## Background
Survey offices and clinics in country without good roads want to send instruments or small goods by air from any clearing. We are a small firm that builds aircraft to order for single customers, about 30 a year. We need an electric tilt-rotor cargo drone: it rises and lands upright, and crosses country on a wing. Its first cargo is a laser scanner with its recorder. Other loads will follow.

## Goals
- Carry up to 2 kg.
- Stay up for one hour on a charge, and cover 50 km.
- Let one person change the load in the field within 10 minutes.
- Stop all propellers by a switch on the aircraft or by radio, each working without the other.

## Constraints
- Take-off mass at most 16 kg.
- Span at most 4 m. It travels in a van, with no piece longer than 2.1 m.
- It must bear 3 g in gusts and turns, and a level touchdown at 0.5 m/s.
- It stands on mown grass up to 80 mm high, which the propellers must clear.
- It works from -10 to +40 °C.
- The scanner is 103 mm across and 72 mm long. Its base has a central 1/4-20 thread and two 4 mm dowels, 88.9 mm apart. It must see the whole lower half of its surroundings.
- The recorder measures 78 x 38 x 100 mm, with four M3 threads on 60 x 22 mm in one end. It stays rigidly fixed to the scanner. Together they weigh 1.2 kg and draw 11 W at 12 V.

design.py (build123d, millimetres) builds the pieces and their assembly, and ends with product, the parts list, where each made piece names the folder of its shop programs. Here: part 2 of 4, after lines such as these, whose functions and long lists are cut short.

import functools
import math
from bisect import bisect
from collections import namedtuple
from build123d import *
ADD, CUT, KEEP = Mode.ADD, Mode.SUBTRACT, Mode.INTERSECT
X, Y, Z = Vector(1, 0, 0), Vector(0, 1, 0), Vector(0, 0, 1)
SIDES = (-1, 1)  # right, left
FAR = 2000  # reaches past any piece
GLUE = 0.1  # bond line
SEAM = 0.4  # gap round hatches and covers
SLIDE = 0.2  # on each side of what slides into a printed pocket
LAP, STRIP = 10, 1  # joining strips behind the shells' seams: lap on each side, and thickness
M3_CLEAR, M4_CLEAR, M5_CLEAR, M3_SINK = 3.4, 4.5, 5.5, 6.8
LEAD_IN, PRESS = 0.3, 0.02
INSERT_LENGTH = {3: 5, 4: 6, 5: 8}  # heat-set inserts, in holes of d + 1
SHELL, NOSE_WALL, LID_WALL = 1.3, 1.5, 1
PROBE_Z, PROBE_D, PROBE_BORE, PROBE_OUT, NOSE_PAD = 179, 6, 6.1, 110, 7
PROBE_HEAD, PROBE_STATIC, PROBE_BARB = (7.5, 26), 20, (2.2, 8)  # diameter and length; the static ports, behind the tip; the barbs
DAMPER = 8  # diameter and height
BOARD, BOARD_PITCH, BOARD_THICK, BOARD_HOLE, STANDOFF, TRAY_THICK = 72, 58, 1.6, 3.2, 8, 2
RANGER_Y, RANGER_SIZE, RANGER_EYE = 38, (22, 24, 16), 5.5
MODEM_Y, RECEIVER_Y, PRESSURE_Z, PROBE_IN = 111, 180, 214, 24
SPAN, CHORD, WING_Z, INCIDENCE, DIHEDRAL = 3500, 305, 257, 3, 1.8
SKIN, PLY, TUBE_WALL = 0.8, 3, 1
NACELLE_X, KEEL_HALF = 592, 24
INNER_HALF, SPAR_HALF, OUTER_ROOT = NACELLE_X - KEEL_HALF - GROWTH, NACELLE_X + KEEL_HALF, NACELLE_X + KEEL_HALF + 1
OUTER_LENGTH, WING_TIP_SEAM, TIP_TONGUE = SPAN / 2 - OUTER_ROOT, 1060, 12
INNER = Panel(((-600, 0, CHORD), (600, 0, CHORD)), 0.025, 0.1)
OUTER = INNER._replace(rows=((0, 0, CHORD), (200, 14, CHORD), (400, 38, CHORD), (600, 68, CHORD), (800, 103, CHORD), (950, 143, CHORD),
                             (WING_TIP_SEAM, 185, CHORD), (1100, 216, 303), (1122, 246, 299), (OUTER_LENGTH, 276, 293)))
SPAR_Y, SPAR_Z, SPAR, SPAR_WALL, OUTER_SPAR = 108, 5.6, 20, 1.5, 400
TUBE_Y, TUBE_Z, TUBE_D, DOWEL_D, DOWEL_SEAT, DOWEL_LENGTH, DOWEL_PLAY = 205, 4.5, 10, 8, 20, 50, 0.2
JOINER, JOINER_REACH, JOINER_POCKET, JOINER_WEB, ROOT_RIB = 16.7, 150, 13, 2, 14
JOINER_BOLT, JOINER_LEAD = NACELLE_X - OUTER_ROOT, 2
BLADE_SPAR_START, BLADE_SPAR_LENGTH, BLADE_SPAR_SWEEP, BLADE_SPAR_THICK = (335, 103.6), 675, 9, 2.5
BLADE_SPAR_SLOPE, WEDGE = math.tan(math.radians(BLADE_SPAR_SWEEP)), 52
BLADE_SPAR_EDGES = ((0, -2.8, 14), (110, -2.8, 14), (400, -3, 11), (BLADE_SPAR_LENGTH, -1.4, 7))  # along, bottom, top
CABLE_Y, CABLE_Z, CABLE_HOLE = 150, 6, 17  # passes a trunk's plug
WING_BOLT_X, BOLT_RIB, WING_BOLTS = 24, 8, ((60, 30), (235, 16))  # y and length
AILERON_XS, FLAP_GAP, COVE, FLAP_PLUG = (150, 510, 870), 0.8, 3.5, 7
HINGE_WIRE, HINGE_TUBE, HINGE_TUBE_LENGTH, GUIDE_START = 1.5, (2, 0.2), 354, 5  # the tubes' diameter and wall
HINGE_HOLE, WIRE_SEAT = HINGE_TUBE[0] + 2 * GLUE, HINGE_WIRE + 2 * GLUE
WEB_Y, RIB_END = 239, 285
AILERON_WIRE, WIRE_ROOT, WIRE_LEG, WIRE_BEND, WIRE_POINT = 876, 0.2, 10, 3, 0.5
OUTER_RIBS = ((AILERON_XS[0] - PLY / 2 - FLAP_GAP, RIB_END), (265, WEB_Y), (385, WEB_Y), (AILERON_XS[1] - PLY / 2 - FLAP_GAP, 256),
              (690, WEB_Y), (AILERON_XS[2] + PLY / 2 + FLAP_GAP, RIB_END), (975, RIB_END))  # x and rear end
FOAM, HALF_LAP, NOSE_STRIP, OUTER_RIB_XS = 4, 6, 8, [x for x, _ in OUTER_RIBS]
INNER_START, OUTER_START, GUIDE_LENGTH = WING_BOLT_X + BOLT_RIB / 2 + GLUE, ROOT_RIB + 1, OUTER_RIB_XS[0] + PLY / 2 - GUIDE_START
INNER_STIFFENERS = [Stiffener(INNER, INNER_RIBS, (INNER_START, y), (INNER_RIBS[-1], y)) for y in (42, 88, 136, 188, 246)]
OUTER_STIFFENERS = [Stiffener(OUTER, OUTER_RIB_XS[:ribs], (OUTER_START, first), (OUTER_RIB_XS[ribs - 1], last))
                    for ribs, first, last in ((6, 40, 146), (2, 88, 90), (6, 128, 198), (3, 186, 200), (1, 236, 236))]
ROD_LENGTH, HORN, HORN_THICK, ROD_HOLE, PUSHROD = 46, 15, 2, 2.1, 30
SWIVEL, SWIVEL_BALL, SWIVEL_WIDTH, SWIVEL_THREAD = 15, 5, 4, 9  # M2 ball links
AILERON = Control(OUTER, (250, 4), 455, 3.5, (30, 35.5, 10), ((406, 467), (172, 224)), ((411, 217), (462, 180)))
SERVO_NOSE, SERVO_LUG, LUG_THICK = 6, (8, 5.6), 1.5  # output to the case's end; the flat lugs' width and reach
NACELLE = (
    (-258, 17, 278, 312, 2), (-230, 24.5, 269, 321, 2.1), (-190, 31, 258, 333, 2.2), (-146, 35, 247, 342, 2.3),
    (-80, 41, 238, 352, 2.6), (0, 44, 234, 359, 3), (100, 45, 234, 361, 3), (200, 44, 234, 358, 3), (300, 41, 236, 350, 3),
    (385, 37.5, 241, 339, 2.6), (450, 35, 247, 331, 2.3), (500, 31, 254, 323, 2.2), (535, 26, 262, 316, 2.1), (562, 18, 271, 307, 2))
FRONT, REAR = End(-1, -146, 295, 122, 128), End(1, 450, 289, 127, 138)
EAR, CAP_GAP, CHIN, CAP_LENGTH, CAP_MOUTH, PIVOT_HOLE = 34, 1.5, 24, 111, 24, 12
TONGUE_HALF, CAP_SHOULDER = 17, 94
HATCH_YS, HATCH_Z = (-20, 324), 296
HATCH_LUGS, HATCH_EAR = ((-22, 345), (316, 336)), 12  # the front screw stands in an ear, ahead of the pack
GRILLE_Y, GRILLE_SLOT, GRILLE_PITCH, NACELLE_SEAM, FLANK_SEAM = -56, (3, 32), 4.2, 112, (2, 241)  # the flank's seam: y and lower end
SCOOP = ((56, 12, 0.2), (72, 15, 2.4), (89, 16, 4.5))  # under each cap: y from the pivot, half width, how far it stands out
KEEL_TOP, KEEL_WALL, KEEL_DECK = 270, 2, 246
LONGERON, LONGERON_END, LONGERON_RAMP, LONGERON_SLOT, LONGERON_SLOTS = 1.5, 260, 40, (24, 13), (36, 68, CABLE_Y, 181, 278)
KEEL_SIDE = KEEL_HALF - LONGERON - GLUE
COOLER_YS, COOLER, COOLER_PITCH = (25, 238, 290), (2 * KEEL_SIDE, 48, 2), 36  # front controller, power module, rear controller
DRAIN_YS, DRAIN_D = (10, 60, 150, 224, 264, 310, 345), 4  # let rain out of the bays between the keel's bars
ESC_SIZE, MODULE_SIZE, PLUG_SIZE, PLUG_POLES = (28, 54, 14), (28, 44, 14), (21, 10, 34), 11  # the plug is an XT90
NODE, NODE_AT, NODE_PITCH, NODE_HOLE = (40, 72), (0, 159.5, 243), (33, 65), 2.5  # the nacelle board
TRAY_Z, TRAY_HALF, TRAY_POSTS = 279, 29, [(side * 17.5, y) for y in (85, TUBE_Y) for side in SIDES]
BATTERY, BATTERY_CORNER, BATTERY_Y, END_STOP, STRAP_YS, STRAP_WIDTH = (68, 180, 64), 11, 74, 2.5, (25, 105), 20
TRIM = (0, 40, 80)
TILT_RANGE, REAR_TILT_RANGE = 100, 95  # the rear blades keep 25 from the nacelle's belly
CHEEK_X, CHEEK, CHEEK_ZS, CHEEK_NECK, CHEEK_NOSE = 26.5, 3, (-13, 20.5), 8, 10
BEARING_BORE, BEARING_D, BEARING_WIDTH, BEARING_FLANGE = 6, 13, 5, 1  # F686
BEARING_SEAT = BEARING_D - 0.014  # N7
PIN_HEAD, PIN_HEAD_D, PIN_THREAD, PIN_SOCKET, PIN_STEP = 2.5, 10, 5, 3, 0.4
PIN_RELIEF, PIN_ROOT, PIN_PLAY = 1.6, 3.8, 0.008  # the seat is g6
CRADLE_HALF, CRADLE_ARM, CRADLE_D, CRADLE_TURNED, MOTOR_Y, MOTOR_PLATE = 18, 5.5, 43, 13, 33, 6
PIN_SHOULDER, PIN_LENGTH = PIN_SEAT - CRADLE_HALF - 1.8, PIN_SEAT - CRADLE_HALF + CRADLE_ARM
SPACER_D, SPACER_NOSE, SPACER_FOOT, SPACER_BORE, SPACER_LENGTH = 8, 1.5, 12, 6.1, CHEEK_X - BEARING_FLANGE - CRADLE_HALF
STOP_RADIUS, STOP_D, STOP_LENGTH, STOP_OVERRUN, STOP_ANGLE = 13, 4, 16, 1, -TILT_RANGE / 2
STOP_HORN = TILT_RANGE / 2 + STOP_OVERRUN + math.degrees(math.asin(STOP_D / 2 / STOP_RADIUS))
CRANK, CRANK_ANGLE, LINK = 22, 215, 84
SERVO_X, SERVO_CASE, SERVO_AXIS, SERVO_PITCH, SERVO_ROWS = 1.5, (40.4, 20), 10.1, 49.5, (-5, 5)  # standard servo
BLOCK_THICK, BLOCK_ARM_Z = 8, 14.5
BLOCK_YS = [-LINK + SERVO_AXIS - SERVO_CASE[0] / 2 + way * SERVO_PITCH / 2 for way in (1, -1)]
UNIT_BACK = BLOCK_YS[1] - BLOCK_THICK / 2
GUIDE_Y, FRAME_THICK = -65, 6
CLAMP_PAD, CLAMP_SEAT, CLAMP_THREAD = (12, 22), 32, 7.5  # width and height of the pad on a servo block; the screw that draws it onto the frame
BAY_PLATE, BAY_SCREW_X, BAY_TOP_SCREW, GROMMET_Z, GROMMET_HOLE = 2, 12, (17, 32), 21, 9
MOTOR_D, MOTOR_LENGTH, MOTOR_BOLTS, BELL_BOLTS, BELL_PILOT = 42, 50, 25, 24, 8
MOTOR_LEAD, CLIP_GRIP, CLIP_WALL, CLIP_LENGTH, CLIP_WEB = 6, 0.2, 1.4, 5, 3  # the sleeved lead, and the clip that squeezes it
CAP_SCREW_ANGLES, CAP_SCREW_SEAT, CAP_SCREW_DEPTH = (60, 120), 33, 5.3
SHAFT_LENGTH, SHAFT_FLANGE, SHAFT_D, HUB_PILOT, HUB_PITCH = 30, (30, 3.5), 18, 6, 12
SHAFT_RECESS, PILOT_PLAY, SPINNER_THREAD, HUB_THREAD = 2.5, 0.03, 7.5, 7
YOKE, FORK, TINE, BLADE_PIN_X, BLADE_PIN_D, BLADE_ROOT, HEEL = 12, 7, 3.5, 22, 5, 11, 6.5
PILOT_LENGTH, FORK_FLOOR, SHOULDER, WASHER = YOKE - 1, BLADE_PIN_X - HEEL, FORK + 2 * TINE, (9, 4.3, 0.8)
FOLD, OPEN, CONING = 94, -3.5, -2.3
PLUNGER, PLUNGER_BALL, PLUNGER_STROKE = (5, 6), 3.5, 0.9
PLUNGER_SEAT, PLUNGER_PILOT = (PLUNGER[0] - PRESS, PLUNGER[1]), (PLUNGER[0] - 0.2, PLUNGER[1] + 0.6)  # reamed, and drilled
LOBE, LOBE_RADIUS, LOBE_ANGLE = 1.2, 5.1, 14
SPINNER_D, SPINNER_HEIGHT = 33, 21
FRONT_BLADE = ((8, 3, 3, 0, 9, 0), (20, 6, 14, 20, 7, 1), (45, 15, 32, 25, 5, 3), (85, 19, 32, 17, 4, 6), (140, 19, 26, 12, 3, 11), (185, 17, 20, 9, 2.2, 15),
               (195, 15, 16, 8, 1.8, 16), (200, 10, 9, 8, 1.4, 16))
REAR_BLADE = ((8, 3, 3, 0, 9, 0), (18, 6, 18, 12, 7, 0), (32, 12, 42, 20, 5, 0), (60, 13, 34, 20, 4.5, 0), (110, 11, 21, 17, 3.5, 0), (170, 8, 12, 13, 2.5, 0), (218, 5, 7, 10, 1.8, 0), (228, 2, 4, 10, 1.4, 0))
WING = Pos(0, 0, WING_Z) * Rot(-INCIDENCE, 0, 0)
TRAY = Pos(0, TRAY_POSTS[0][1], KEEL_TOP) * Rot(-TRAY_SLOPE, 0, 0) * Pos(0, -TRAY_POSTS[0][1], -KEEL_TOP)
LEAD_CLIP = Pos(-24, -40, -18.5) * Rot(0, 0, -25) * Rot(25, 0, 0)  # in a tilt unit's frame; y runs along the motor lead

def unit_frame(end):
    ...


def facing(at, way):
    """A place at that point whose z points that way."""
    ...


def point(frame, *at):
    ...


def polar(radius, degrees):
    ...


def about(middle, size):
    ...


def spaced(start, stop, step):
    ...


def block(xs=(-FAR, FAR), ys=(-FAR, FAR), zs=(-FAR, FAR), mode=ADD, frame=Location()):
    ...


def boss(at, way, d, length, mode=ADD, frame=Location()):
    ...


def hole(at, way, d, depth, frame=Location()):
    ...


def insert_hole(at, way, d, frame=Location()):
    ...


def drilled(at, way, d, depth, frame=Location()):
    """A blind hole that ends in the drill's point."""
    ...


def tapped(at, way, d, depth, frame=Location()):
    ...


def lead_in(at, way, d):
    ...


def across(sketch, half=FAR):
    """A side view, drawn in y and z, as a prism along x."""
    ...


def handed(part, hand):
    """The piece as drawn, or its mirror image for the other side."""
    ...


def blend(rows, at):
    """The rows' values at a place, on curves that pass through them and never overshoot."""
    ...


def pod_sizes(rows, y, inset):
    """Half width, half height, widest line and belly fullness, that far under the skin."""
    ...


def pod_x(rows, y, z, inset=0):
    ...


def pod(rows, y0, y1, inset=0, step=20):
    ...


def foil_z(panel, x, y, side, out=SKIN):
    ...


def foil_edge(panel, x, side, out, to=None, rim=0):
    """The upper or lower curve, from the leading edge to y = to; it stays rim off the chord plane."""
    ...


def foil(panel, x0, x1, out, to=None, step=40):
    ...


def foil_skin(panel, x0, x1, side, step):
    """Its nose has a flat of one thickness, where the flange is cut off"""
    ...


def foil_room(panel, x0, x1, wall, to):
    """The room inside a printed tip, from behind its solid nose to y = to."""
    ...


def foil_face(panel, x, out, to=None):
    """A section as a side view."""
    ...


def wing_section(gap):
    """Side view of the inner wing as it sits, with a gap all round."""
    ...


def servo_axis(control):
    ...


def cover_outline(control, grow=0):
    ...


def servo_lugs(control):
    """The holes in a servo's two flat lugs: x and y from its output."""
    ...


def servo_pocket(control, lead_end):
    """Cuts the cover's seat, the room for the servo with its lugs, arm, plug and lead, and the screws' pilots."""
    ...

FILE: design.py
def make_horn():
    """Drawn about the hinge, x aft and y up."""
    with BuildPart() as horn:
        with BuildSketch():
            with BuildLine():
                Polyline((-2.8, HORN), (-2.8, HORN - 2), (3, 8), (3, -1.5), (15, -1.5), (15, 6), (2, HORN + 2))
                ThreePointArc((2, HORN + 2), (-1, HORN + 2.7), (-2.8, HORN))
            make_face()
            with Locations((0, HORN)):
                Circle(ROD_HOLE / 2, mode=CUT)
        extrude(amount=HORN_THICK)
    return horn.part


def make_aileron_wire():
    """Pointed; its leg lies in the root rib, where the nacelle shuts it in, and draws it out when the wing is off"""
    with BuildPart() as wire:
        with BuildLine() as path:
            FilletPolyline((0, -WIRE_LEG), (0, 0), (AILERON_WIRE, 0), radius=WIRE_BEND)
        with BuildSketch(Plane(path.line @ 0, z_dir=path.line % 0)):
            Circle(HINGE_WIRE / 2)
        sweep()
        chamfer(faces().filter_by(GeomType.PLANE).edges(), WIRE_POINT)
    return wire.part


def make_swivel():
    """An M2 ball link; the ball's bore runs along z, the shank along x."""
    with BuildPart() as body:
        Cylinder(SWIVEL_BALL / 2 + 1, SWIVEL_WIDTH - 1.2)
        boss((SWIVEL_BALL / 2 + 0.5, 0, 0), X, 3.6, SWIVEL - SWIVEL_BALL / 2 - 0.5)
        hole((SWIVEL, 0, 0), -X, 2, SWIVEL_THREAD)
        Sphere(SWIVEL_BALL / 2, mode=CUT)
    return body.part


def make_flat_servo(control):
    length, height, thick = control.servo
    with BuildPart() as case:
        block((-height, 0), (SERVO_NOSE - length, SERVO_NOSE), about(0, thick))
        chamfer(edges().filter_by(Axis.X), 0.6)
        for spot in servo_lugs(control):
            block(about(spot[0], SERVO_LUG[0]), about(spot[1], SERVO_LUG[1]), about(0, LUG_THICK))
            hole((*spot, -LUG_THICK), Z, 2.3, 2 * LUG_THICK)
        hole((0, 0, 0), -X, 4.1, 3)
    return case.part


def make_servo_arm():
    with BuildPart() as arm:
        with BuildSketch(Plane.YZ.offset(2)):
            Circle(3.4)
            with Locations((0, HORN / 2)):
                SlotCenterToCenter(HORN, 5.2, rotation=90)
            with Locations((0, HORN)):
                Circle(ROD_HOLE / 2, mode=CUT)
        extrude(amount=HORN_THICK)
        boss((2, 0, 0), -X, 4, 5)
    return arm.part


# ---- Wing
def inner_skin_holes(side):
    """x, y and diameter of the holes for the wing bolts and the trunk cables."""
    bolts = [(hand * WING_BOLT_X, y, 10 if side > 0 else 6) for y, _ in WING_BOLTS for hand in SIDES]
    return bolts if side > 0 else [*bolts, (0, CABLE_Y, 24)]


def inner_skin_blank(side):
    return foil_skin(INNER, -INNER_HALF + GLUE, INNER_HALF - GLUE, side, FAR)


def make_inner_skin(side):
    with BuildPart() as skin:
        add(inner_skin_blank(side))
        for x, y, d in inner_skin_holes(side):
            hole((x, y, -40), Z, d, 80)
    return skin.part


@functools.cache
def outer_skin_openings(side):
    with BuildSketch() as openings:
        with Locations(((AILERON_XS[0] + AILERON_XS[2]) / 2, AILERON.hinge[0] - COVE)):
            RectangleRounded(AILERON_XS[2] - AILERON_XS[0] + 2 * FLAP_GAP + 3, 100, 1.6, align=(Align.CENTER, Align.MIN))
        if side > 0:
            add(cover_outline(AILERON, SEAM))
    return openings.sketch


def outer_skin_blank(side):
    return foil_skin(OUTER, 2 * GLUE, WING_TIP_SEAM - 2 * GLUE, side, 50)


def make_outer_skin(hand, side):
    with BuildPart() as skin:
        add(outer_skin_blank(side))
        extrude(outer_skin_openings(side), 40, both=True, mode=CUT)
    return handed(skin.part, hand)


def make_wing_tip(hand):
    with BuildPart() as tip:
        add(foil(OUTER, WING_TIP_SEAM, OUTER_LENGTH, SKIN, step=5))
        add(foil(OUTER, WING_TIP_SEAM - TIP_TONGUE, WING_TIP_SEAM + 1, -GLUE, RIB_END))
        add(foil_room(OUTER, WING_TIP_SEAM - TIP_TONGUE - 1, 1108, 1.8, RIB_END - 6), mode=CUT)
    return handed(tip.part, hand)


def lightening(panel, x, ys, most=FAR):
    """Round holes in a rib that leave 3 mm above and below."""
    for y in ys:
        top, bottom = (foil_z(panel, x, y, side, 0) for side in (1, -1))
        with Locations((y, (top + bottom) / 2)):
            Circle(math.floor(min(top - bottom - 7, most)) / 2, mode=CUT)


def stiffener_sweep(stiffener):
    return math.atan2(stiffener.stop[1] - stiffener.start[1], stiffener.stop[0] - stiffener.start[0])


def stiffener_y(stiffener, x):
    return stiffener.start[1] + (x - stiffener.start[0]) * math.tan(stiffener_sweep(stiffener))


def stiffener_z(stiffener, x, side):
    return foil_z(stiffener.panel, x, stiffener_y(stiffener, x), side, -GLUE)


def half_lap(stiffener, thick):
    """How wide a slot must be, in the rib or in the stiffener, for the other of that thickness."""
    sweep = stiffener_sweep(stiffener)
    return thick / math.cos(sweep) + (PLY + FOAM - thick) * math.tan(sweep) + 2 * GLUE


def rib_cuts(panel, x, stiffeners):
    """Cuts a rib's nose back behind the nose strip, and slots its top for the stiffeners."""
    with Locations((blend(panel.rows, x + PLY / 2)[0] + NOSE_STRIP + GLUE, 0)):
        Rectangle(40, 60, align=(Align.MAX, Align.CENTER), mode=CUT)
    for stiffener in stiffeners:
        with Locations((stiffener_y(stiffener, x), stiffener_z(stiffener, x, 1) - HALF_LAP - GLUE)):
            Rectangle(half_lap(stiffener, FOAM), 20, align=(Align.CENTER, Align.MIN), mode=CUT)


def make_stiffener(stiffener):
    """Drawn flat, from its inboard end; it drops over the ribs"""
    x0, x1, stretch = stiffener.start[0], stiffener.stop[0] + 1, 1 / math.cos(stiffener_sweep(stiffener))
    with BuildPart() as part:
        with BuildSketch():
            with BuildLine():
                lower, upper = ([((x - x0) * stretch, stiffener_z(stiffener, x, side)) for x in spaced(x0, x1, 40)] for side in SIDES)
                for edge in (lower, upper):
                    Line(edge[0], edge[-1]) if stiffener.panel is INNER else Spline(edge)
                for end in (0, -1):
                    Line(lower[end], upper[end])
            make_face()
            with Locations(*[((x - x0) * stretch, stiffener_z(stiffener, x, 1) - HALF_LAP) for x in stiffener.ribs]):
                Rectangle(half_lap(stiffener, PLY), 40, align=(Align.CENTER, Align.MAX), mode=CUT)
        extrude(amount=FOAM)
    return part.part


def nose_strip_span(panel, index):
    """The inner wing has two lengths of strip on each side, an outer wing three."""
    start, stop, count = (INNER_START, INNER_HALF, 2) if panel is INNER else (GUIDE_START + GLUE, WING_TIP_SEAM - TIP_TONGUE, 3)
    return [start + (stop - start) * (index + k) / count - k * GLUE for k in (0, 1)]


def make_nose_strip(panel, index, hand=1):
    """Both skins are bonded onto it along the leading edge"""
    sections = []
    for x in spaced(*nose_strip_span(panel, index), 30 if panel is OUTER else FAR):
        back = blend(panel.rows, x)[0] + NOSE_STRIP
        outer, inner = ([foil_edge(panel, x, side, out, back) for side in SIDES] for out in (-GLUE, -GLUE - STRIP))
        sections.append(Wire([*outer, *inner, *(Edge.make_line(a @ 1, b @ 1) for a, b in zip(outer, inner))]))
    with BuildPart() as strip:
        add(Solid.make_loft(sections))
    return handed(strip.part, hand)


@functools.cache
def inner_rib_sketch(holes, cable_hole=CABLE_HOLE):
    with BuildSketch() as rib:
        add(foil_face(INNER, 0, -GLUE, RIB_END))
        with Locations((SPAR_Y, SPAR_Z)):
            Rectangle(SPAR + 2 * GLUE, SPAR + 2 * GLUE, mode=CUT)
        with Locations((TUBE_Y, TUBE_Z)):
            Circle(TUBE_D / 2 + GLUE, mode=CUT)
        with Locations((CABLE_Y, CABLE_Z)):
            Circle(cable_hole / 2, mode=CUT)
        lightening(INNER, 0, holes)
    return rib.sketch


def make_inner_rib():
    with BuildPart() as rib:
        with BuildSketch():
            add(inner_rib_sketch((25, 65, 172)))
            rib_cuts(INNER, 0, INNER_STIFFENERS)
        extrude(amount=PLY)
    return rib.part


def wing_bolt_seat(y, length):
    return foil_z(INNER, 0, y, -1) - 7.5 + length


def make_bolt_rib():
    """Hard point for two wing bolts"""
    with BuildPart() as rib:
        add(across(inner_rib_sketch((32,), CABLE_HOLE + 2), BOLT_RIB / 2))
        for y, _ in WING_BOLTS:
            boss((0, y, -20), Z, 15, 60)
        add(foil(INNER, -10, 10, -GLUE / 2, RIB_END + 1), mode=KEEP)
        for y, length in WING_BOLTS:
            hole((0, y, -20), Z, M5_CLEAR, 60)
            hole((0, y, wing_bolt_seat(y, length)), Z, 9.5, 30)
    return rib.part


def blade_spar_frame(hand=1):
    return Pos(hand * BLADE_SPAR_START[0], BLADE_SPAR_START[1], 0) * Rot(0, 0, 90 - hand * (90 - BLADE_SPAR_SWEEP))


def make_outer_rib(index):
    x, end = OUTER_RIBS[index]
    outboard = x + PLY / 2
    nose = blend(OUTER.rows, outboard)[0]
    spar_y = BLADE_SPAR_START[1] + (x - BLADE_SPAR_START[0]) * BLADE_SPAR_SLOPE
    stiffeners = [stiffener for stiffener in OUTER_STIFFENERS if x in stiffener.ribs]
    posts = sorted([nose + NOSE_STRIP, *(stiffener_y(stiffener, x) for stiffener in stiffeners), *(about(SPAR_Y, SPAR - FOAM) if x < OUTER_SPAR else [spar_y]), WEB_Y])
    with BuildPart() as rib:
        with BuildSketch():
            add(foil_face(OUTER, outboard, -GLUE, end))
            rib_cuts(OUTER, x, stiffeners)
            for first, second in zip(posts, posts[1:]):
                if second - first > 24:
                    lightening(OUTER, outboard, [(first + second) / 2], second - first - 14)
            if x < OUTER_SPAR:
                with Locations((SPAR_Y, SPAR_Z)):
                    Rectangle(SPAR + 2 * GLUE, SPAR + 2 * GLUE, mode=CUT)
            else:
                along = (x - PLY / 2 - BLADE_SPAR_START[0]) / math.cos(math.radians(BLADE_SPAR_SWEEP))
                (a, *first), (b, *second) = next(pair for pair in zip(BLADE_SPAR_EDGES, BLADE_SPAR_EDGES[1:]) if pair[1][0] > along)
                bottom, top = (p + (q - p) * (along - a) / (b - a) for p, q in zip(first, second))
                with Locations((spar_y, (bottom + top) / 2)):
                    Rectangle(BLADE_SPAR_THICK + PLY * BLADE_SPAR_SLOPE + 2 * GLUE, top - bottom + 2 * GLUE, mode=CUT)
            if end > AILERON.hinge[0] and x < OUTER_RIBS[-1][0]:
                with Locations(AILERON.hinge):
                    Circle(HINGE_HOLE / 2, mode=CUT)
        extrude(amount=PLY)
    return rib.part


def web_span(bay):
    ribs = [x for x, end in OUTER_RIBS if end > WEB_Y]
    return ribs[bay] + PLY / 2 + GLUE, ribs[bay + 1] - PLY / 2 - GLUE


def make_rear_web(bay):
    """Closes the wing ahead of the aileron"""
    x0, x1 = web_span(bay)
    with BuildPart() as web:
        with BuildSketch():
            Polygon(*[(x - x0, foil_z(OUTER, x, WEB_Y + PLY + GLUE, side, -GLUE)) for x, side in ((x0, -1), (x1, -1), (x1, 1), (x0, 1))], align=None)
        extrude(amount=PLY)
    return web.part


def make_root_rib(hand):
    """Holds spar, dowel and hinge wire"""
    level, (hinge_y, hinge_z) = Rot(0, DIHEDRAL, 0), AILERON.hinge
    with BuildPart() as rib:
        block((0, GUIDE_START))
        block((0, ROOT_RIB), about(SPAR_Y, SPAR + 6))
        boss((0, TUBE_Y, TUBE_Z), X, DOWEL_D + 6, DOWEL_SEAT + 2, frame=level)
        block((0, ROOT_RIB), (hinge_y - WIRE_LEG - 6, hinge_y + 4))
        add(foil(OUTER, GLUE, 24, -GLUE, RIB_END), mode=KEEP)
        with BuildSketch(Plane.YZ):
            Rectangle(2 * CHORD, 60)
            lightening(OUTER, 0, (32, 70, 176))
        extrude(amount=30, mode=KEEP)
        block(ys=about(SPAR_Y, SPAR + 2 * GLUE), zs=about(SPAR_Z, SPAR + 2 * GLUE), mode=CUT)
        hole((-2, TUBE_Y, TUBE_Z), X, DOWEL_D + 2 * GLUE, DOWEL_SEAT + 2, level)
        hole((-1, CABLE_Y, CABLE_Z), X, CABLE_HOLE, 10, level)
        hole((-1, hinge_y, hinge_z), X, HINGE_HOLE, ROOT_RIB + 2)
        for depth, reach in ((HINGE_WIRE / 2 + GLUE, WIRE_LEG + 3), (WIRE_BEND, WIRE_BEND + 0.5)):  # the wire's leg, and its bend
            block((0, WIRE_ROOT + depth), (hinge_y - reach, hinge_y), about(hinge_z, HINGE_WIRE + 2 * SLIDE), CUT)
    return handed(rib.part, hand)


def make_servo_box(hand):
    """Seat of the aileron servo, bonded between the skins"""
    (x0, x1), (y0, y1) = AILERON.cover
    with BuildPart() as box:
        add(foil(OUTER, x0 - 4, x1 + 4, -GLUE, y1 + 4))
        block(ys=(y0 - 4, FAR), mode=KEEP)
        block((x0 - 2, x1 + 2), zs=(-FAR, servo_axis(AILERON)[1] - AILERON.servo[2] / 2 - 1.2), mode=CUT)
        servo_pocket(AILERON, x0 - 10)
    return handed(box.part, hand)


def make_spar(length):
    with BuildPart() as spar:
        with BuildSketch(Plane.YZ):
            Rectangle(SPAR, SPAR)
            Rectangle(SPAR - 2 * SPAR_WALL, SPAR - 2 * SPAR_WALL, mode=CUT)
        extrude(amount=length / 2, both=True)
        if length > 2 * NACELLE_X:
            with GridLocations(2 * NACELLE_X, 0, 2, 1):
                Hole(M4_CLEAR / 2)
    return spar.part


def make_tube(d, wall, length):
    """Along z from 0; without a wall, a rod."""
    with BuildPart() as tube:
        with BuildSketch():
            Circle(d / 2)
            if wall:
                Circle(d / 2 - wall, mode=CUT)
        extrude(amount=length)
    return tube.part


def make_wing_dowel():
    """Slides into the rear tube"""
    with BuildPart() as dowel:
        boss((0, 0, 0), Z, DOWEL_D, DOWEL_SEAT)
        boss((0, 0, 0), Z, DOWEL_D - DOWEL_PLAY, DOWEL_LENGTH)
        chamfer(edges().group_by(Axis.Z)[-1], 1)
    return dowel.part


def make_blade_spar():
    """Carries the tip, from inside the square spar"""
    with BuildPart() as spar:
        with BuildSketch():
            Polygon(*[(x, low) for x, low, _ in BLADE_SPAR_EDGES], *[(x, high) for x, _, high in BLADE_SPAR_EDGES[::-1]], align=None)
        extrude(amount=BLADE_SPAR_THICK)
    return spar.part


def make_spar_wedge():
    """A pair of them fills the square spar on both sides of the blade spar"""
    half, wall, flank = WEDGE / 2, SPAR / 2 - SPAR_WALL - GLUE, BLADE_SPAR_THICK / 2 + GLUE
    with BuildPart() as wedge:
        with BuildSketch():
            Polygon((-half, flank - half * BLADE_SPAR_SLOPE), (half, flank + half * BLADE_SPAR_SLOPE), (half, wall), (-half, wall), align=None)
        extrude(amount=wall, both=True)
    return wedge.part


def joiner_pockets():
    with BuildSketch() as pockets:
        for start, stop, angle in ((-JOINER_REACH + 6, JOINER_BOLT - 10, 0), (10, JOINER_REACH - 6, DIHEDRAL)):
            with Locations(Rot(0, 0, angle) * Pos((start + stop) / 2, 0)):
                SlotOverall(stop - start, JOINER_POCKET)
    return pockets.sketch


def make_joiner():
    """An I-beam with the dihedral's kink, drawn flat"""
    half, kink = JOINER / 2, Rot(0, 0, DIHEDRAL)
    mitre = half * math.tan(math.radians(DIHEDRAL / 2))
    with BuildPart() as joiner:
        with BuildSketch() as outline:
            Polygon((-JOINER_REACH, -half), (mitre, -half), point(kink, JOINER_REACH, -half), point(kink, JOINER_REACH, half), (-mitre, half), (-JOINER_REACH, half), align=None)
            fillet([v for v in outline.vertices() if abs(v.X) > 10], 3)
        extrude(amount=half, both=True)
        for side in SIDES:
            extrude(joiner_pockets().moved(Pos(0, 0, side * JOINER_WEB / 2)), half, dir=Z * side, mode=CUT)
        with BuildSketch(Plane.XZ):  # the lead-in, fore and aft
            with Locations(*[(-JOINER_REACH, side * half) for side in SIDES]):
                RegularPolygon(JOINER_LEAD, 4)
        extrude(amount=JOINER, both=True, mode=CUT)
        hole((JOINER_BOLT, -half, 0), Y, M4_CLEAR, JOINER)
    return joiner.part


# ---- Nacelle
def side_view(end, sketch):
    """From a tilt unit's y and z to the nacelle's."""
    return Pos(end.y, end.z) * sketch.mirror(Plane.YZ if end is FRONT else Plane.XZ)


def tilt_opening(end):
    chin = -math.degrees(math.acos(CHIN / EAR))
    relief = Vector(polar(EAR, end.relief))
    with BuildSketch() as opening:
        with BuildLine():
            Polyline(relief, relief + Vector(-45, 45), (150, relief.Y + 45), (150, -80), (CHIN, -80), polar(EAR, chin))
            ThreePointArc(polar(EAR, chin), polar(EAR, 45), relief)
        make_face()
        fillet([v for v in opening.vertices() if Vector(v).length < EAR + 1], 4)
    return side_view(end, opening.sketch)


def hatch_outline(inset=0):
    with BuildSketch() as outline:
        with Locations((sum(HATCH_YS) / 2, HATCH_Z + inset)):
            RectangleRounded(HATCH_YS[1] - HATCH_YS[0] - 2 * inset, 120, 4 - inset, align=(Align.CENTER, Align.MIN))
    return outline.sketch


@functools.cache
def nacelle_openings():
    with BuildSketch() as openings:
        for end in (FRONT, REAR):
            add(tilt_opening(end))
        add(hatch_outline())
        add(wing_section(1))
        with Locations(Pos(0, WING_Z) * Rot(0, 0, -INCIDENCE) * Pos(CHORD, 0)):
            Circle(1.8)
    return openings.sketch


def make_nacelle_hatch():
    front, back = HATCH_YS
    with BuildPart() as fittings:
        for y, top in HATCH_LUGS:
            boss((0, y, top), Z, 9, 30)
        for y in (front + 90, back - 90):
            for side in SIDES:  # tabs that keep the edges flush
                inside = pod_x(NACELLE, y + 6, HATCH_Z - 5, SHELL + 0.5)
                block((side * (inside - 1.5), side * inside), about(y, 12), (HATCH_Z - 5, HATCH_Z + 6))
                block((side * (inside - 1.5), side * FAR), about(y, 12), (HATCH_Z + 2, HATCH_Z + 6))
        add(pod(NACELLE, front - 13, back + 4, SHELL / 2, 30), mode=KEEP)
    with BuildPart() as hatch:
        add(pod(NACELLE, front - 12, back + 3, 0, 30))
        add(pod(NACELLE, front - 14, back + 5, LID_WALL, 30), mode=CUT)
        with BuildPart(mode=KEEP):
            add(across(hatch_outline(SEAM)))
            boss((0, *HATCH_LUGS[0]), Z, HATCH_EAR, 30)
        add(fittings.part)
        for y, top in HATCH_LUGS:
            hole((0, y, top), Z, M3_CLEAR, 30)
            hole((0, y, top + 3), Z, 6.2, 30)
    return hatch.part


def unit_passage(end, ys, below, play):
    """Cuts the opening through which a tilt unit slides; the clamp screw presses its cheeks onto the ledges, and its pad onto the top."""
    frame = unit_frame(end)
    block(about(0, 2 * (CHEEK_X + CHEEK + SLIDE)), ys, (CHEEK_ZS[0] - 2 * SLIDE + play, CHEEK_ZS[1] + play), CUT, frame)
    block(about(0, 2 * CHEEK_X), ys, (-below, CLAMP_PAD[1] + play), CUT, frame)
    block(about(0, 2 * (CHEEK_X + BEARING_WIDTH - BEARING_FLANGE + PIN_HEAD + 0.3)), ys, about(0, BEARING_D + 1), CUT, frame)


def longeron_slots():
    for side in SIDES:
        block((side * KEEL_SIDE, side * (KEEL_HALF + GLUE)), zs=(0, LONGERON_END + GLUE), mode=CUT)


def lead_clip():
    """Holds the motor lead's loop clear of the cap's swing. Its web runs to the shell's wall, and its mouth has a lead-in"""
    bore = MOTOR_LEAD - CLIP_GRIP
    with BuildPart() as clip:
        with BuildSketch(Plane.XZ):
            Circle(bore / 2 + CLIP_WALL)
            Rectangle(20, CLIP_WEB, align=(Align.MAX, Align.CENTER))
            Circle(bore / 2, mode=CUT)
            Polygon((0, 2), (-4, -5), (4, -5), align=None, mode=CUT)
        extrude(amount=CLIP_LENGTH / 2, both=True)
    return clip.part


def make_nacelle_shell(end):
    """One end of the nacelle, which slides over the keel."""
    tip, seam, frame = end.y + end.way * (EAR + 4), NACELLE_SEAM + end.way * GLUE / 2, unit_frame(end)
    guide_ys, clamp, rail_zs = (BLOCK_YS[0] - BLOCK_THICK / 2, GUIDE_Y + FRAME_THICK / 2), (0, BLOCK_YS[0], CLAMP_PAD[1]), (HATCH_Z - 16, HATCH_Z - 6)
    with BuildPart() as fittings:  # a frame carries the cheeks and takes the longerons' ends
        block(ys=about(GUIDE_Y, FRAME_THICK), frame=frame)
        block(ys=guide_ys, zs=(CHEEK_ZS[1] - 4, CLAMP_PAD[1] + 5), frame=frame)
        boss(clamp, Z, 11, 50, frame=frame)
        unit_passage(end, (guide_ys[0] - 2, guide_ys[1] + 1), CRANK + 8, 0)
        longeron_slots()
        add(frame * LEAD_CLIP * lead_clip())
        for side in SIDES:  # cooling air
            block((side * 8, side * 17), about(GUIDE_Y, 10), about(35, 12), CUT, frame)
        if end is FRONT:
            block((-12, 12), about(GUIDE_Y, 10), about(-42, 12), CUT, frame)
        with BuildPart():  # rails stiffen the strips over the wing; the rear ones' ends keep the seam flush
            rail_ys = sorted((seam + end.way * (1 if end is REAR else 8), 280 if end is REAR else 0))
            block(ys=rail_ys, zs=rail_zs)
            add(pod(NACELLE, rail_ys[0] - 1, rail_ys[1] + 1, SHELL + 1.7, 40), mode=CUT)
        for side in SIDES if end is REAR else ():
            inside = pod_x(NACELLE, seam, rail_zs[0], SHELL + GLUE)
            block((side * (inside - 1.5), side * inside), about(seam, 12), rail_zs)
        add(pod(NACELLE, *sorted((end.y, seam - end.way * 10)), SHELL / 2, 22), mode=KEEP)
    with BuildPart() as shell:
        add(pod(NACELLE, *sorted((tip, seam)), 0, 22))
        add(pod(NACELLE, *sorted((tip + end.way, seam - end.way)), SHELL, 22), mode=CUT)
        add(across(nacelle_openings()), mode=CUT)
        hole((-50, end.y, end.z), X, PIVOT_HOLE, 100)
        for y in DRAIN_YS:
            hole((0, y, KEEL_DECK), -Z, DRAIN_D, 20)
        if end is FRONT:
            with BuildSketch(Plane.XY.offset(KEEL_DECK)):
                with Locations((0, GRILLE_Y)):
                    with GridLocations(GRILLE_PITCH, 0, 5, 1):
                        RectangleRounded(*GRILLE_SLOT, 1)
            extrude(amount=-20, mode=CUT)
            hole((0, *HATCH_LUGS[0]), Z, HATCH_EAR + 2 * SEAM, 30)
            with BuildPart(mode=CUT):  # the seam that runs down from the wing's leading edge
                block(ys=about(FLANK_SEAM[0], 2 * SEAM), zs=(FLANK_SEAM[1], WING_Z))
                add(pod(NACELLE, *about(FLANK_SEAM[0], 10), SEAM), mode=CUT)
        add(fittings.part)
        hole(clamp, Z, M4_CLEAR, 50, frame)
        hole((*clamp[:2], CLAMP_SEAT), Z, 7.6, 40, frame)
    return shell.part


def bay_wall(end):
    return end.y + end.way * UNIT_BACK


def make_longeron():
    """A pair carries the rotors' lift from the frames of both tilt units to spar and rear tube; drawn flat"""
    front, back = (end.y + end.way * (GUIDE_Y + FRAME_THICK / 2) for end in (FRONT, REAR))
    level = bay_wall(FRONT) + 2, bay_wall(REAR) - 2
    wing = Pos(0, WING_Z) * Rot(0, 0, -INCIDENCE)

    def belly(y):
        half, tall, mid, power = pod_sizes(NACELLE, y, SHELL + 2 * GLUE)
        return y, mid - tall * (1 - (KEEL_HALF / half) ** power) ** (1 / power)

    with BuildPart() as longeron:
        with BuildSketch():
            with BuildLine():
                Spline([belly(y) for y in spaced(front, back, 12)])
                Polyline(belly(front), (front, LONGERON_END), (level[0], LONGERON_END), (level[0] + LONGERON_RAMP, KEEL_TOP), (level[1] - LONGERON_RAMP, KEEL_TOP),
                         (level[1], LONGERON_END), (back, LONGERON_END), belly(back))
            make_face()
            with Locations(wing * Pos(SPAR_Y, SPAR_Z)):
                RectangleRounded(SPAR + 3 * GLUE, SPAR + 3 * GLUE, 3 * GLUE, mode=CUT)
            with Locations(wing * Pos(TUBE_Y, TUBE_Z)):
                Circle(TUBE_D / 2 + 1.5 * GLUE, mode=CUT)
            with Locations(*[(y, WING_Z - 1) for y in LONGERON_SLOTS]):
                SlotOverall(*LONGERON_SLOT, mode=CUT)
        extrude(amount=LONGERON)
    return longeron.part


def node_spots():
    return [(side * NODE_PITCH[0] / 2, NODE_AT[1] + way * NODE_PITCH[1] / 2) for way in SIDES for side in SIDES]

def make_keel():
    """Lies between the longerons: two bulkheads, sills, saddles for both spars, and seats for the electrics"""
    front, back = bay_wall(FRONT), bay_wall(REAR)
    with BuildPart() as keel:
        for side in SIDES:
            sill = side * (KEEL_SIDE - KEEL_WALL), side * KEEL_SIDE
            block(sill, (front, back), (0, KEEL_DECK))
            for end in (FRONT, REAR):
                block(sill, (bay_wall(end), bay_wall(end) - end.way * 12), (0, LONGERON_END))
        for y in COOLER_YS:
            block(about(0, 2 * KEEL_SIDE), about(y, 7), (0, KEEL_DECK))
            for side in SIDES:
                hole((side * COOLER_PITCH / 2, y, KEEL_DECK), -Z, 2.3, 12)
        for x, y in node_spots():
            block((x - math.copysign(3, x), math.copysign(KEEL_SIDE, x)), about(y, 6), (0, NODE_AT[2]))
            hole((x, y, NODE_AT[2]), -Z, 1.7, 10)
        block(about(0, 2 * KEEL_SIDE), about(SPAR_Y, SPAR + 7), (0, WING_Z + 5))
        block(about(0, 2 * KEEL_SIDE), about(TUBE_Y, TUBE_D + 6), (0, WING_Z + 2))
        for x, y in TRAY_POSTS:
            block((x - math.copysign(4, x), math.copysign(KEEL_SIDE, x)), about(y, 8), (0, KEEL_TOP), frame=TRAY)
            insert_hole((x, y, KEEL_TOP), -Z, 3, TRAY)
        for end, (y, top) in zip((FRONT, REAR), HATCH_LUGS):
            wall = bay_wall(end)
            block(ys=(wall, wall + end.way * FRAME_THICK))
            block((-6, 6), (wall, y - end.way * 5), (top - 7, top))
            block(about(0, HATCH_EAR + 1), about(y, 16), (top, FAR), CUT)
            insert_hole((0, y, top), -Z, 3)
            unit_passage(end, about(UNIT_BACK + FRAME_THICK / 2, FRAME_THICK + 1), CRADLE_D / 2 + 6, SLIDE)
            for side in SIDES:
                insert_hole((side * BAY_TOP_SCREW[0], wall, end.z + BAY_TOP_SCREW[1]), Y * end.way, 3)
        longeron_slots()
        block((-16, 16), (front - 8, front + 1), (KEEL_DECK, FRONT.z - 20), CUT)  # cooling air and motor lead
        for side in SIDES:  # the front shell's rails pass here
            block((side * pod_x(NACELLE, 0, HATCH_Z - 16, SHELL + 2), side * FAR), (-FAR, 0), (HATCH_Z - 16.5, HATCH_Z - 5.5), CUT)
        add(pod(NACELLE, front - FRAME_THICK - 1, back + FRAME_THICK + 1, SHELL + GLUE, 22), mode=KEEP)
        block(ys=about(SPAR_Y, SPAR + 2 * GLUE), zs=(SPAR_Z - SPAR / 2, 30), mode=CUT, frame=WING)
        insert_hole((0, SPAR_Y, SPAR_Z - SPAR / 2), -Z, 4, WING)
        hole((-50, TUBE_Y, TUBE_Z), X, TUBE_D + 2 * GLUE, 100, WING)
    return keel.part


def make_nacelle_board():
    with BuildPart() as board:
        with BuildSketch():
            Rectangle(*NODE)
            with GridLocations(*NODE_PITCH, 2, 2):
                Circle(NODE_HOLE / 2, mode=CUT)
        extrude(amount=BOARD_THICK)
    return board.part


def make_battery_tray():
    """Its three sets of holes trim the balance; fingers reach the spar bolt and the board's plugs through its windows"""
    front, back = about(BATTERY_Y, BATTERY[1] + 1)
    (rail, last), floor = TRAY_POSTS[-1], (TRAY_Z - 2, TRAY_Z)
    with BuildPart() as tray:
        block(about(0, 2 * TRAY_HALF), (front, back + END_STOP), floor)
        block(about(0, PLUG_SIZE[0] + 3), (back, back + END_STOP), (TRAY_Z, TRAY_Z + 16))
        for side in SIDES:
            block((side * 8, side * 20), (front - END_STOP, front), (floor[0], TRAY_Z + 10))
            block(about(side * rail, 2), (TRAY_POSTS[0][1] - TRIM[-1], last), (KEEL_TOP, TRAY_Z - 1))
            block(about(side * rail, 7), (back, last), floor)
        for y in STRAP_YS:
            block(ys=about(y, STRAP_WIDTH + 2), zs=(TRAY_Z - 4, TRAY_Z - 2), mode=CUT)
        for x, y in [(x, y - aft) for x, y in TRAY_POSTS for aft in TRIM]:
            boss((x, y, KEEL_TOP), Z, 8.4, TRAY_Z - KEEL_TOP)
            hole((x, y, KEEL_TOP), Z, M3_CLEAR, TRAY_Z - KEEL_TOP)
            hole((x, y, KEEL_TOP + 3), Z, 5.9, TRAY_Z - KEEL_TOP - 3)
        with BuildSketch(Plane.XY.offset(TRAY_Z)):
            for ys in ((front + 5, 88), (94, back - 5)):
                with Locations((0, sum(ys) / 2)):
                    RectangleRounded(25, ys[1] - ys[0], 6)
        extrude(amount=-2, mode=CUT)
    return tray.part


def make_cooling_plate():
    """Its long edges are bonded to the longerons, which take the heat"""
    with BuildPart() as plate:
        with BuildSketch():
            RectangleRounded(*COOLER[:2], 1)
            with GridLocations(COOLER_PITCH, 0, 2, 1):
                Circle(3.2 / 2, mode=CUT)
        extrude(amount=COOLER[2])
    return plate.part


def cap_screw_place(angle, radius):
    x, z = polar(1, angle)
    return facing((x * radius, MOTOR_Y - MOTOR_PLATE / 2, z * radius), (x, 0, z))


def scoop(end, wall):
    """The air scoop under a cap, or the passage in it."""
    sections = []
    for along, half, out in SCOOP:
        y = end.y + end.way * along
        sections.append(Wire([Edge.make_ellipse(half - wall, 10 - wall, Plane((0, y, blend(NACELLE, y)[1] - out + 10), x_dir=X, z_dir=Y))]))
    return Solid.make_loft(sections)


def make_cap(end):
    frame, tip = unit_frame(end), end.y + end.way * CAP_LENGTH
    root = end.y - end.way * 42
    with BuildSketch() as outline:
        Polygon((0, 0), (CHIN + CAP_GAP, -CHIN), (CHIN + CAP_GAP, -80), (150, -80), (150, 90), polar(110, end.tongue), align=None)
        Circle(EAR + CAP_GAP, mode=CUT)
    with BuildPart() as fittings:
        for angle in (*CAP_SCREW_ANGLES, 270):
            boss((0, 0, 0), Z, 8, 30, frame=frame * cap_screw_place(angle, CRADLE_D / 2 + 0.05))
        add(pod(NACELLE, *sorted((root, tip)), SHELL / 2, 14), mode=KEEP)
    with BuildPart() as cap:
        add(pod(NACELLE, *sorted((root, tip)), 0, 12))
        for side in SIDES:  # the crease along each flank
            spots = [(y, z, d, point(frame, 0, y, z)) for y, z, d in ((33, -14, 11), (56, -10, 9), (81, -6, 2))]
            add(Solid.make_loft([Wire([Edge.make_circle(d / 2, Plane((side * (pod_x(NACELLE, p.Y, p.Z) - 0.25 * d - 0.6), p.Y, p.Z), z_dir=Y))]) for _, _, d, p in spots]))
        add(scoop(end, 0))
        add(pod(NACELLE, *sorted((root - end.way, tip - end.way * 2)), SHELL, 12), mode=CUT)
        add(scoop(end, SHELL), mode=CUT)
        add(fittings.part)
        add(across(side_view(end, outline.sketch)), mode=KEEP)
        for side in SIDES:  # the tongue passes between the link and the motor lead
            block((side * TONGUE_HALF, side * 50), (-80, 0), (0, 80), CUT, frame * Rot(CAP_SHOULDER - 90, 0, 0))
        hole((0, CAP_LENGTH - 5, 0), Y, CAP_MOUTH, 10, frame)
        for angle in CAP_SCREW_ANGLES:
            hole((0, 0, 0), Z, 2.8, 30, frame * cap_screw_place(angle, CRADLE_D / 2))
            hole((0, 0, 0), Z, 5, 30, frame * cap_screw_place(angle, CAP_SCREW_SEAT))
    return cap.part


# ---- Tilt unit
def cheek_edge(angle):
    """From a cheek's nose over the horn at that angle to its neck."""
    horn = polar(STOP_RADIUS + 1, angle)
    return [polar(CHEEK_NOSE, angle), horn, (-4, horn[1]), (-18, CHEEK_NECK), (-44, CHEEK_NECK)]


def make_cheek(side, travel=TILT_RANGE):
    """Drawn flat about the pivot, x toward the propeller. The stop pin meets the lower horn beyond cruise, and the upper one beyond the travel."""
    low, high = CHEEK_ZS
    back, shoulder = UNIT_BACK, GUIDE_Y + FRAME_THICK
    with BuildPart() as cheek:
        with BuildSketch() as outline:
            with BuildLine():
                upper = cheek_edge(STOP_HORN + travel - TILT_RANGE)
                lower = [(x, -y) for x, y in cheek_edge(STOP_HORN)]
                Polyline(*upper, (shoulder, high), (back, high), (back, low), (shoulder, low), *lower[::-1])
                ThreePointArc(lower[0], (CHEEK_NOSE, 0), upper[0])
            make_face()
            fillet([v for v in outline.vertices() if v.X < 0], 3)
            Circle(BEARING_SEAT / 2, mode=CUT)
            with Locations((-32, 0)):
                SlotOverall(36, 7, mode=CUT)
            with Locations((sum(BLOCK_YS) / 2, 2)):
                RectangleRounded(44, 18, 6, mode=CUT)
        extrude(amount=CHEEK)
        outside = CHEEK if side > 0 else 0
        lead_in((0, 0, CHEEK - outside), Z * side, BEARING_D)
        with Locations(*[facing((y, BLOCK_ARM_Z, outside), Z * side) for y in BLOCK_YS]):
            CounterSinkHole(M3_CLEAR / 2, M3_SINK / 2, CHEEK, 90)
    return cheek.part


def block_taps():
    """Blind holes: mouth, way in, thread, depth."""
    middle = BLOCK_THICK / 2
    return [*(((side * CHEEK_X, BLOCK_ARM_Z, middle), X * -side, 3, 8) for side in SIDES), *(((SERVO_X, y, middle), -X, 3, 7) for y in SERVO_ROWS),
            ((0, CLAMP_PAD[1], middle), -Y, 4, CLAMP_THREAD)]


def make_servo_block():
    """Drawn flat: its arm ties both cheeks, its step takes one ear of the servo, its pad is screwed to the nacelle's frame."""
    low, under, top = -SERVO_CASE[1] / 2, BLOCK_ARM_Z - 3.5, BLOCK_ARM_Z + 4
    with BuildPart() as part:
        with BuildSketch() as outline:
            Polygon((-CHEEK_X, top), (-CHEEK_X, under - 4), (-10, low), (SERVO_X, low), (SERVO_X, under), (CHEEK_X, under), (CHEEK_X, top),
                    (CLAMP_PAD[0], top), (CLAMP_PAD[0] / 2, CLAMP_PAD[1]), (-CLAMP_PAD[0] / 2, CLAMP_PAD[1]), (-CLAMP_PAD[0], top), align=None)
            fillet(outline.vertices().sort_by_distance((SERVO_X, under, 0))[0], 1.6)
        extrude(amount=BLOCK_THICK)
        for side in SIDES:
            hole((side * BAY_SCREW_X, BLOCK_ARM_Z, 0), Z, 3, BLOCK_THICK)
        for tap in block_taps():
            tapped(*tap)
    return part.part


def make_bay_plate():
    x, top = BAY_TOP_SCREW
    with BuildPart() as plate:
        with BuildSketch() as outline:
            Polygon((-x - 5, top + 5), (-x - 5, top - 8), (-BAY_SCREW_X - 5, -BLOCK_ARM_Z - 5), (BAY_SCREW_X + 5, -BLOCK_ARM_Z - 5), (x + 5, top - 8), (x + 5, top + 5), align=None)
            fillet(outline.vertices(), 4)
            with Locations((-x, top), (x, top)):
                Circle(M3_CLEAR / 2, mode=CUT)
            with GridLocations(2 * BAY_SCREW_X, 2 * BLOCK_ARM_Z, 2, 2):
                Circle(M3_CLEAR / 2, mode=CUT)
            RectangleRounded(26, 16, 5, mode=CUT)
            with Locations((0, GROMMET_Z)):
                Circle(GROMMET_HOLE / 2, mode=CUT)
        extrude(amount=BAY_PLATE)
    return plate.part


def cradle_outline():
    """Side view, y toward the propeller."""
    pin, plate, rim = Vector(polar(CRANK, CRANK_ANGLE)), MOTOR_Y - MOTOR_PLATE, CRADLE_D / 2
    with BuildSketch() as outline:
        Polygon((MOTOR_Y, -rim), (MOTOR_Y, rim), (plate, rim), (plate, 10), (-5, 7), (pin.X - 5, pin.Y + 2), (pin.X - 2, pin.Y - 5), (plate, -13), (plate, -rim), align=None)
        fillet([v for v in outline.vertices() if v.X == plate and abs(v.Y) < rim], 6.2)
        fillet([v for v in outline.vertices() if v.X < 0], 4.2)
    return outline.sketch


def lead_slot():
    """In the motor plate, for the shaft's end and the motor lead."""
    with BuildSketch(Plane.XZ.offset(-MOTOR_Y)) as slot:
        with Locations((0, -5.5)):
            SlotCenterToCenter(11, 9, rotation=90)
    return slot.sketch


def make_cradle():
    plate, slot = MOTOR_Y - MOTOR_PLATE, CRADLE_HALF - CRADLE_ARM
    with BuildPart() as cradle:
        add(across(cradle_outline(), CRADLE_HALF))
        block((-slot, slot), (-FAR, plate), mode=CUT)
        with BuildSketch(Plane.XZ.offset(-MOTOR_Y)):
            Rectangle(60, 60)
            Circle(CRADLE_D / 2, mode=CUT)
        extrude(amount=CRADLE_TURNED, mode=CUT)
        hole((-CRADLE_HALF, 0, 0), X, PIN_THREAD, 2 * CRADLE_HALF)
        hole((CRADLE_HALF, *polar(CRANK, CRANK_ANGLE)), -X, 3, CRADLE_ARM)
        hole((-CRADLE_HALF, *polar(STOP_RADIUS, STOP_ANGLE)), X, STOP_D - PRESS, CRADLE_ARM)
        with BuildSketch(Plane.XZ.offset(-MOTOR_Y)):
            with PolarLocations(MOTOR_BOLTS / 2, 4, 45):
                Circle(M3_CLEAR / 2)
        extrude(amount=MOTOR_PLATE, mode=CUT)
        extrude(lead_slot(), MOTOR_PLATE, dir=-Y, mode=CUT)
        for angle in CAP_SCREW_ANGLES:
            tapped((0, 0, 0), -Z, 2.5, CAP_SCREW_DEPTH, cap_screw_place(angle, CRADLE_D / 2))
    return cradle.part


def make_pivot_pin():
    """The head bears on z = 0, on the bearing's inner ring only."""
    fit, root, major = (BEARING_BORE - PIN_PLAY) / 2, PIN_ROOT / 2, PIN_THREAD / 2
    with BuildPart() as pin:
        with BuildSketch(Plane.XZ):
            Polygon((0, PIN_HEAD), (0, -PIN_LENGTH), (root, -PIN_LENGTH), (major, major - root - PIN_LENGTH), (major, -PIN_SHOULDER - PIN_RELIEF), (root, -PIN_SHOULDER - PIN_RELIEF),
                    (root, -PIN_SHOULDER), (fit - LEAD_IN, -PIN_SHOULDER), (fit, LEAD_IN - PIN_SHOULDER), (fit, 0), (SPACER_D / 2, 0), (SPACER_D / 2, PIN_STEP),
                    (PIN_HEAD_D / 2, PIN_STEP), (PIN_HEAD_D / 2, PIN_HEAD), align=None)
        revolve(axis=Axis.Z)
        with BuildSketch(Plane.XY.offset(PIN_HEAD)):
            RegularPolygon(PIN_SOCKET / 2, 6, major_radius=False)
        extrude(amount=-PIN_HEAD, mode=CUT)
        drilled((0, 0, PIN_HEAD), -Z, PIN_SOCKET + 0.1, PIN_HEAD + 0.5)
    return pin.part


def make_pivot_spacer():
    """Its foot stands on the cradle, z = 0; its nose touches the bearing's inner ring only."""
    with BuildPart() as spacer:
        boss((0, 0, 0), Z, SPACER_FOOT, SPACER_LENGTH - SPACER_NOSE)
        boss((0, 0, 0), Z, SPACER_D, SPACER_LENGTH)
        Hole(SPACER_BORE / 2)
    return spacer.part


def make_prop_shaft():
    (flange_d, flange), top, pilot = SHAFT_FLANGE, SHAFT_LENGTH + PILOT_LENGTH, (HUB_PILOT - PILOT_PLAY) / 2
    with BuildPart() as shaft:
        with BuildSketch(Plane.XZ):
            Polygon((0, SHAFT_RECESS), (BELL_PILOT / 2, SHAFT_RECESS), (BELL_PILOT / 2, 0), (flange_d / 2, 0), (flange_d / 2, flange), (SHAFT_D / 2, flange),
                    (SHAFT_D / 2, SHAFT_LENGTH), (pilot, SHAFT_LENGTH), (pilot, top - 0.5), (pilot - 0.5, top), (0, top), align=None)
        revolve(axis=Axis.Z)
        with PolarLocations(BELL_BOLTS / 2, 4, 45):
            Hole(M3_CLEAR / 2)
        for side in SIDES:
            tapped((side * HUB_PITCH / 2, 0, SHAFT_LENGTH), -Z, 3, HUB_THREAD)
        tapped((0, 0, top), -Z, 3, SPINNER_THREAD)
    return shaft.part


def yoke_outline():
    with BuildSketch() as outline:
        SlotCenterToCenter(2 * BLADE_PIN_X, YOKE)
    return outline.sketch


def make_yoke():
    """About the line through both blade pins; z is the rotor's axis."""
    half = SHOULDER / 2
    with BuildPart() as yoke:
        extrude(Plane.XZ * yoke_outline(), half, both=True)
        for side in SIDES:
            block((side * FORK_FLOOR, side * FAR), about(0, FORK), mode=CUT)
            hole((side * BLADE_PIN_X, -half, 0), Y, BLADE_PIN_D, SHOULDER)
            for d, depth in (PLUNGER_SEAT, PLUNGER_PILOT):
                hole((side * FORK_FLOOR, 0, 0), X * -side, d, depth)
        Hole(HUB_PILOT / 2)
        lead_in((0, 0, -YOKE / 2), Z, HUB_PILOT)
        with GridLocations(HUB_PITCH, 0, 2, 1):
            Hole(3.2 / 2)
    return yoke.part


def make_spinner():
    """Stands on the yoke's top, z = 0."""
    with BuildPart() as spinner:
        with BuildSketch(Plane.XZ.shift_origin((0, 0, -YOKE))):
            Ellipse(SPINNER_D / 2, SPINNER_HEIGHT)
            Rectangle(50, 50, align=(Align.MIN, Align.MIN), mode=KEEP)
        revolve(axis=Axis.Z)
        block(ys=about(0, SHOULDER + 2 * SLIDE), zs=(-FAR, 0), mode=CUT)
        for side in SIDES:
            hole((side * HUB_PITCH / 2, 0, 0), Z, 6, 3.5)
            block((side * FORK_FLOOR, side * FAR), zs=(-FAR, 0), mode=CUT)
        Hole(M3_CLEAR / 2)
        hole((0, 0, 5), Z, 6, 10)
    return spinner.part


# ---- Bought parts
def make_blade(end):
    """About its pin: x outward, y along the pin, z away from the motor."""
    rows, half = FRONT_BLADE if end is FRONT else REAR_BLADE, BLADE_ROOT / 2
    sections = []
    for x in (*spaced(rows[0][0], 60, 7), *spaced(60, rows[-2][0], 18)[1:], rows[-1][0]):
        ahead, behind, pitch, thick, rake = blend(rows, x)
        frame = Pos(x, 0, rake) * Rot(-end.way * pitch, 0, 0) * Pos(0, (ahead - behind) / 2, 0)
        drop = 0.35 * min((x - rows[0][0]) / 20, 1)  # thicker toward the leading edge
        ring = [point(frame, 0, (ahead + behind) / 2 * c, thick / 2 * s * (1 + drop * c)) for c, s in (polar(1, 22.5 * k) for k in range(17))]
        sections.append(Wire([Edge.make_spline(face, parameters=list(range(9))) for face in (ring[:9], ring[8:])]))
    with BuildPart() as blade:
        with BuildSketch(Plane.XZ):
            if end is FRONT:  # a square root, which the fork keeps from turning
                Polygon((-HEEL, -half), (9, -half), (9, half), (-HEEL, half), align=None)
            else:  # its heel meets the fork's floor when open, its shoulder the floor's edge when folded; the lobe rides over the sprung ball
                heel = [point(Rot(0, 0, -OPEN), -HEEL, z, 0) for z in (-PLUNGER[0] / 2, -half + 0.5)]
                shoulder = point(Rot(0, 0, -FOLD), -HEEL, YOKE / 2, 0).Y
                Circle(half)
                Polygon((0, 0), *heel, (-half, -half), (9, -half), (9, shoulder), (5, shoulder), (2, half), (0, half), align=None)
                with Locations(polar(LOBE_RADIUS, 180 - LOBE_ANGLE)):
                    Circle(LOBE)
            Circle(BLADE_PIN_D / 2, mode=CUT)
        extrude(amount=FORK / 2 - (0 if end is FRONT else 0.05), both=True)
        add(Solid.make_loft(sections))
    return blade.part


def make_screw(kind, d, length):
    """cap: ISO 4762, button: ISO 7380, sunk: ISO 10642, tapping: a pan head that cuts its thread."""
    head, high = {("cap", 2): (3.8, 2), ("cap", 2.5): (4.5, 2.5), ("cap", 3): (5.5, 3), ("cap", 4): (7, 4), ("cap", 5): (8.5, 5), ("cap", 6.35): (9.5, 6.35), ("button", 3): (5.7, 1.65),
                  ("sunk", 3): (6.72, 0), ("tapping", 2.2): (4.2, 1.8), ("tapping", 2.9): (5.5, 2.4)}[kind, d]
    top = {"cap": [(head / 2, high - 0.1 * d), (head / 2 - 0.1 * d, high)], "sunk": [], "button": [(head / 2, 0.25), (2.4, 0.9), (1.4, high)],
           "tapping": [(head / 2, 0.5 * high), (0.33 * head, high)]}[kind]
    tip = (0.1 * d, 0.8 * d) if kind == "tapping" else (0.38 * d, 0.12 * d)
    with BuildPart() as screw:
        with BuildSketch(Plane.XZ):
            Polygon((0, -length), (tip[0], -length), (d / 2, tip[1] - length), (d / 2, (d - head) / 2 if kind == "sunk" else 0), (head / 2, 0), *top, (0, high), align=None)
        revolve(axis=Axis.Z)
        with BuildSketch(Plane.XY.offset(high)):
            if kind == "tapping":
                Rectangle(d, 0.25 * d)
                Rectangle(0.25 * d, d)
            else:
                RegularPolygon((0.4 if kind == "cap" else 0.33) * d, 6, major_radius=False)
        extrude(amount=-0.45 * d, mode=CUT)
    return screw.part


def make_nut(d, flats, high, collar=0):
    with BuildPart() as nut:
        with BuildSketch():
            RegularPolygon(flats / 2, 6, major_radius=False)
        extrude(amount=high)
        if collar:
            boss((0, 0, high), Z, 0.94 * flats, collar)
        Hole(d / 2)
    return nut.part


def make_insert(d):
    with BuildPart() as insert:
        boss((0, 0, 0), -Z, d + 1, INSERT_LENGTH[d])
        Hole(d / 2)
    return insert.part


def make_stack(*steps, bores=()):
    """Round steps (d, from z, to z) less round bores."""
    with BuildPart() as stack:
        for d, start, stop in steps:
            boss((0, 0, start), Z, d, stop - start)
        for d, start, stop in bores:
            hole((0, 0, start), Z, d, stop - start)
    return stack.part


def make_case(size, radius=2, fins=0):
    """A boxed unit that stands on z = 0."""
    with BuildPart() as case:
        Box(*size, align=(Align.CENTER, Align.CENTER, Align.MIN))
        fillet(edges().filter_by(Axis.Y), radius)
        for k in range(fins):
            block(about((k - (fins - 1) / 2) * 3.5, 1.8), about(0, size[1] - 12), (size[2] - 2, size[2]), CUT)
    return case.part


def make_lugged_case(size, fins=0):
    """With a lug on each side"""
    with BuildPart() as case:
        add(make_case(size, fins=fins))
        with BuildSketch():
            SlotCenterToCenter(COOLER_PITCH, 7)
            with GridLocations(COOLER_PITCH, 0, 2, 1):
                Circle(3.2 / 2, mode=CUT)
        extrude(amount=LUG_THICK)
    return case.part


def make_battery_plug():
    width, thick, length = PLUG_SIZE
    with BuildPart() as plug:
        with BuildSketch() as section:
            Rectangle(width, thick, align=(Align.CENTER, Align.MIN))
            chamfer(section.vertices().group_by(Axis.X)[-1], 3)
        extrude(amount=length)
        for z in (length - 4, length - 7, length - 10):
            block((-8, 5), (thick - 0.5, thick), about(z, 1.2), CUT)
    return plug.part


def make_probe():
    """Pitot and static ports, a drain, and a barb for each hose; the nose's tip is z = 0."""
    (head_d, head), (barb_d, barb) = PROBE_HEAD, PROBE_BARB
    with BuildPart() as probe:
        add(make_stack((PROBE_D, barb - PROBE_IN, PROBE_OUT), (head_d, PROBE_OUT - head, PROBE_OUT)))
        fillet(edges().sort_by(Axis.Z)[-1], 2)
        hole((0, 0, PROBE_OUT), -Z, 2, 10)
        hole((0, 0, PROBE_OUT - 9), -Y, 0.6, head_d)
        for turn in range(45, 360, 90):
            hole((*polar(head_d / 2 - 1, turn), PROBE_OUT - PROBE_STATIC), Vector(polar(1, turn)), 0.8, 2)
        for side in SIDES:
            boss((side * (PROBE_D - barb_d - 0.2) / 2, 0, -PROBE_IN), Z, barb_d, barb)
    return probe.part


def make_range_sensor():
    with BuildPart() as sensor:
        add(make_case(RANGER_SIZE))
        for side in SIDES:
            hole((side * RANGER_EYE, 0, 0), Z, 7, 1)
    return sensor.part


def make_standoff():
    with BuildPart() as standoff:
        with BuildSketch():
            RegularPolygon(5.5 / 2, 6, major_radius=False)
        extrude(amount=STANDOFF)
        boss((0, 0, 0), -Z, 3, 6)
        hole((0, 0, STANDOFF), -Z, 3, 6)
    return standoff.part


def make_strap():
    """Drawn tight round the pack and the tray's floor, whose top is z = 0."""
    corners = (TRAY_HALF, -2), (BATTERY[0] / 2, BATTERY_CORNER - 2.5), (BATTERY[0] / 2, BATTERY[2])
    with BuildPart() as strap:
        with BuildSketch(Plane.XZ):
            with BuildSketch(mode=Mode.PRIVATE) as inside:
                Polygon(*corners, *[(-x, z) for x, z in corners[::-1]], align=None)
                fillet(inside.vertices().group_by(Axis.Y)[-1], BATTERY_CORNER)
            offset(inside.sketch, 0.8, mode=ADD)
            add(inside.sketch, mode=CUT)
        extrude(amount=STRAP_WIDTH / 2, both=True)
    return strap.part


def make_stop_pin():
    """ISO 8734; the lead that goes in first is z = 0."""
    with BuildPart() as pin:
        boss((0, 0, 0), Z, STOP_D, STOP_LENGTH)
        chamfer(edges().sort_by(Axis.Z)[0], 0.2)
        fillet(edges().sort_by(Axis.Z)[-1], 0.3)
    return pin.part


def make_inner_ring():
    """Its outer face is z = 0."""
    with BuildPart() as ring:
        boss((0, 0, 0), -Z, 8.4, BEARING_WIDTH)
        Hole(BEARING_BORE / 2)
        lead_in((0, 0, 0), -Z, BEARING_BORE)
    return ring.part


def make_damper():
    """Its stud points down from z = 0; the other end is tapped."""
    return make_stack((DAMPER, 0, DAMPER), (3, -6, 0), bores=[(3, DAMPER - 4.5, DAMPER)])
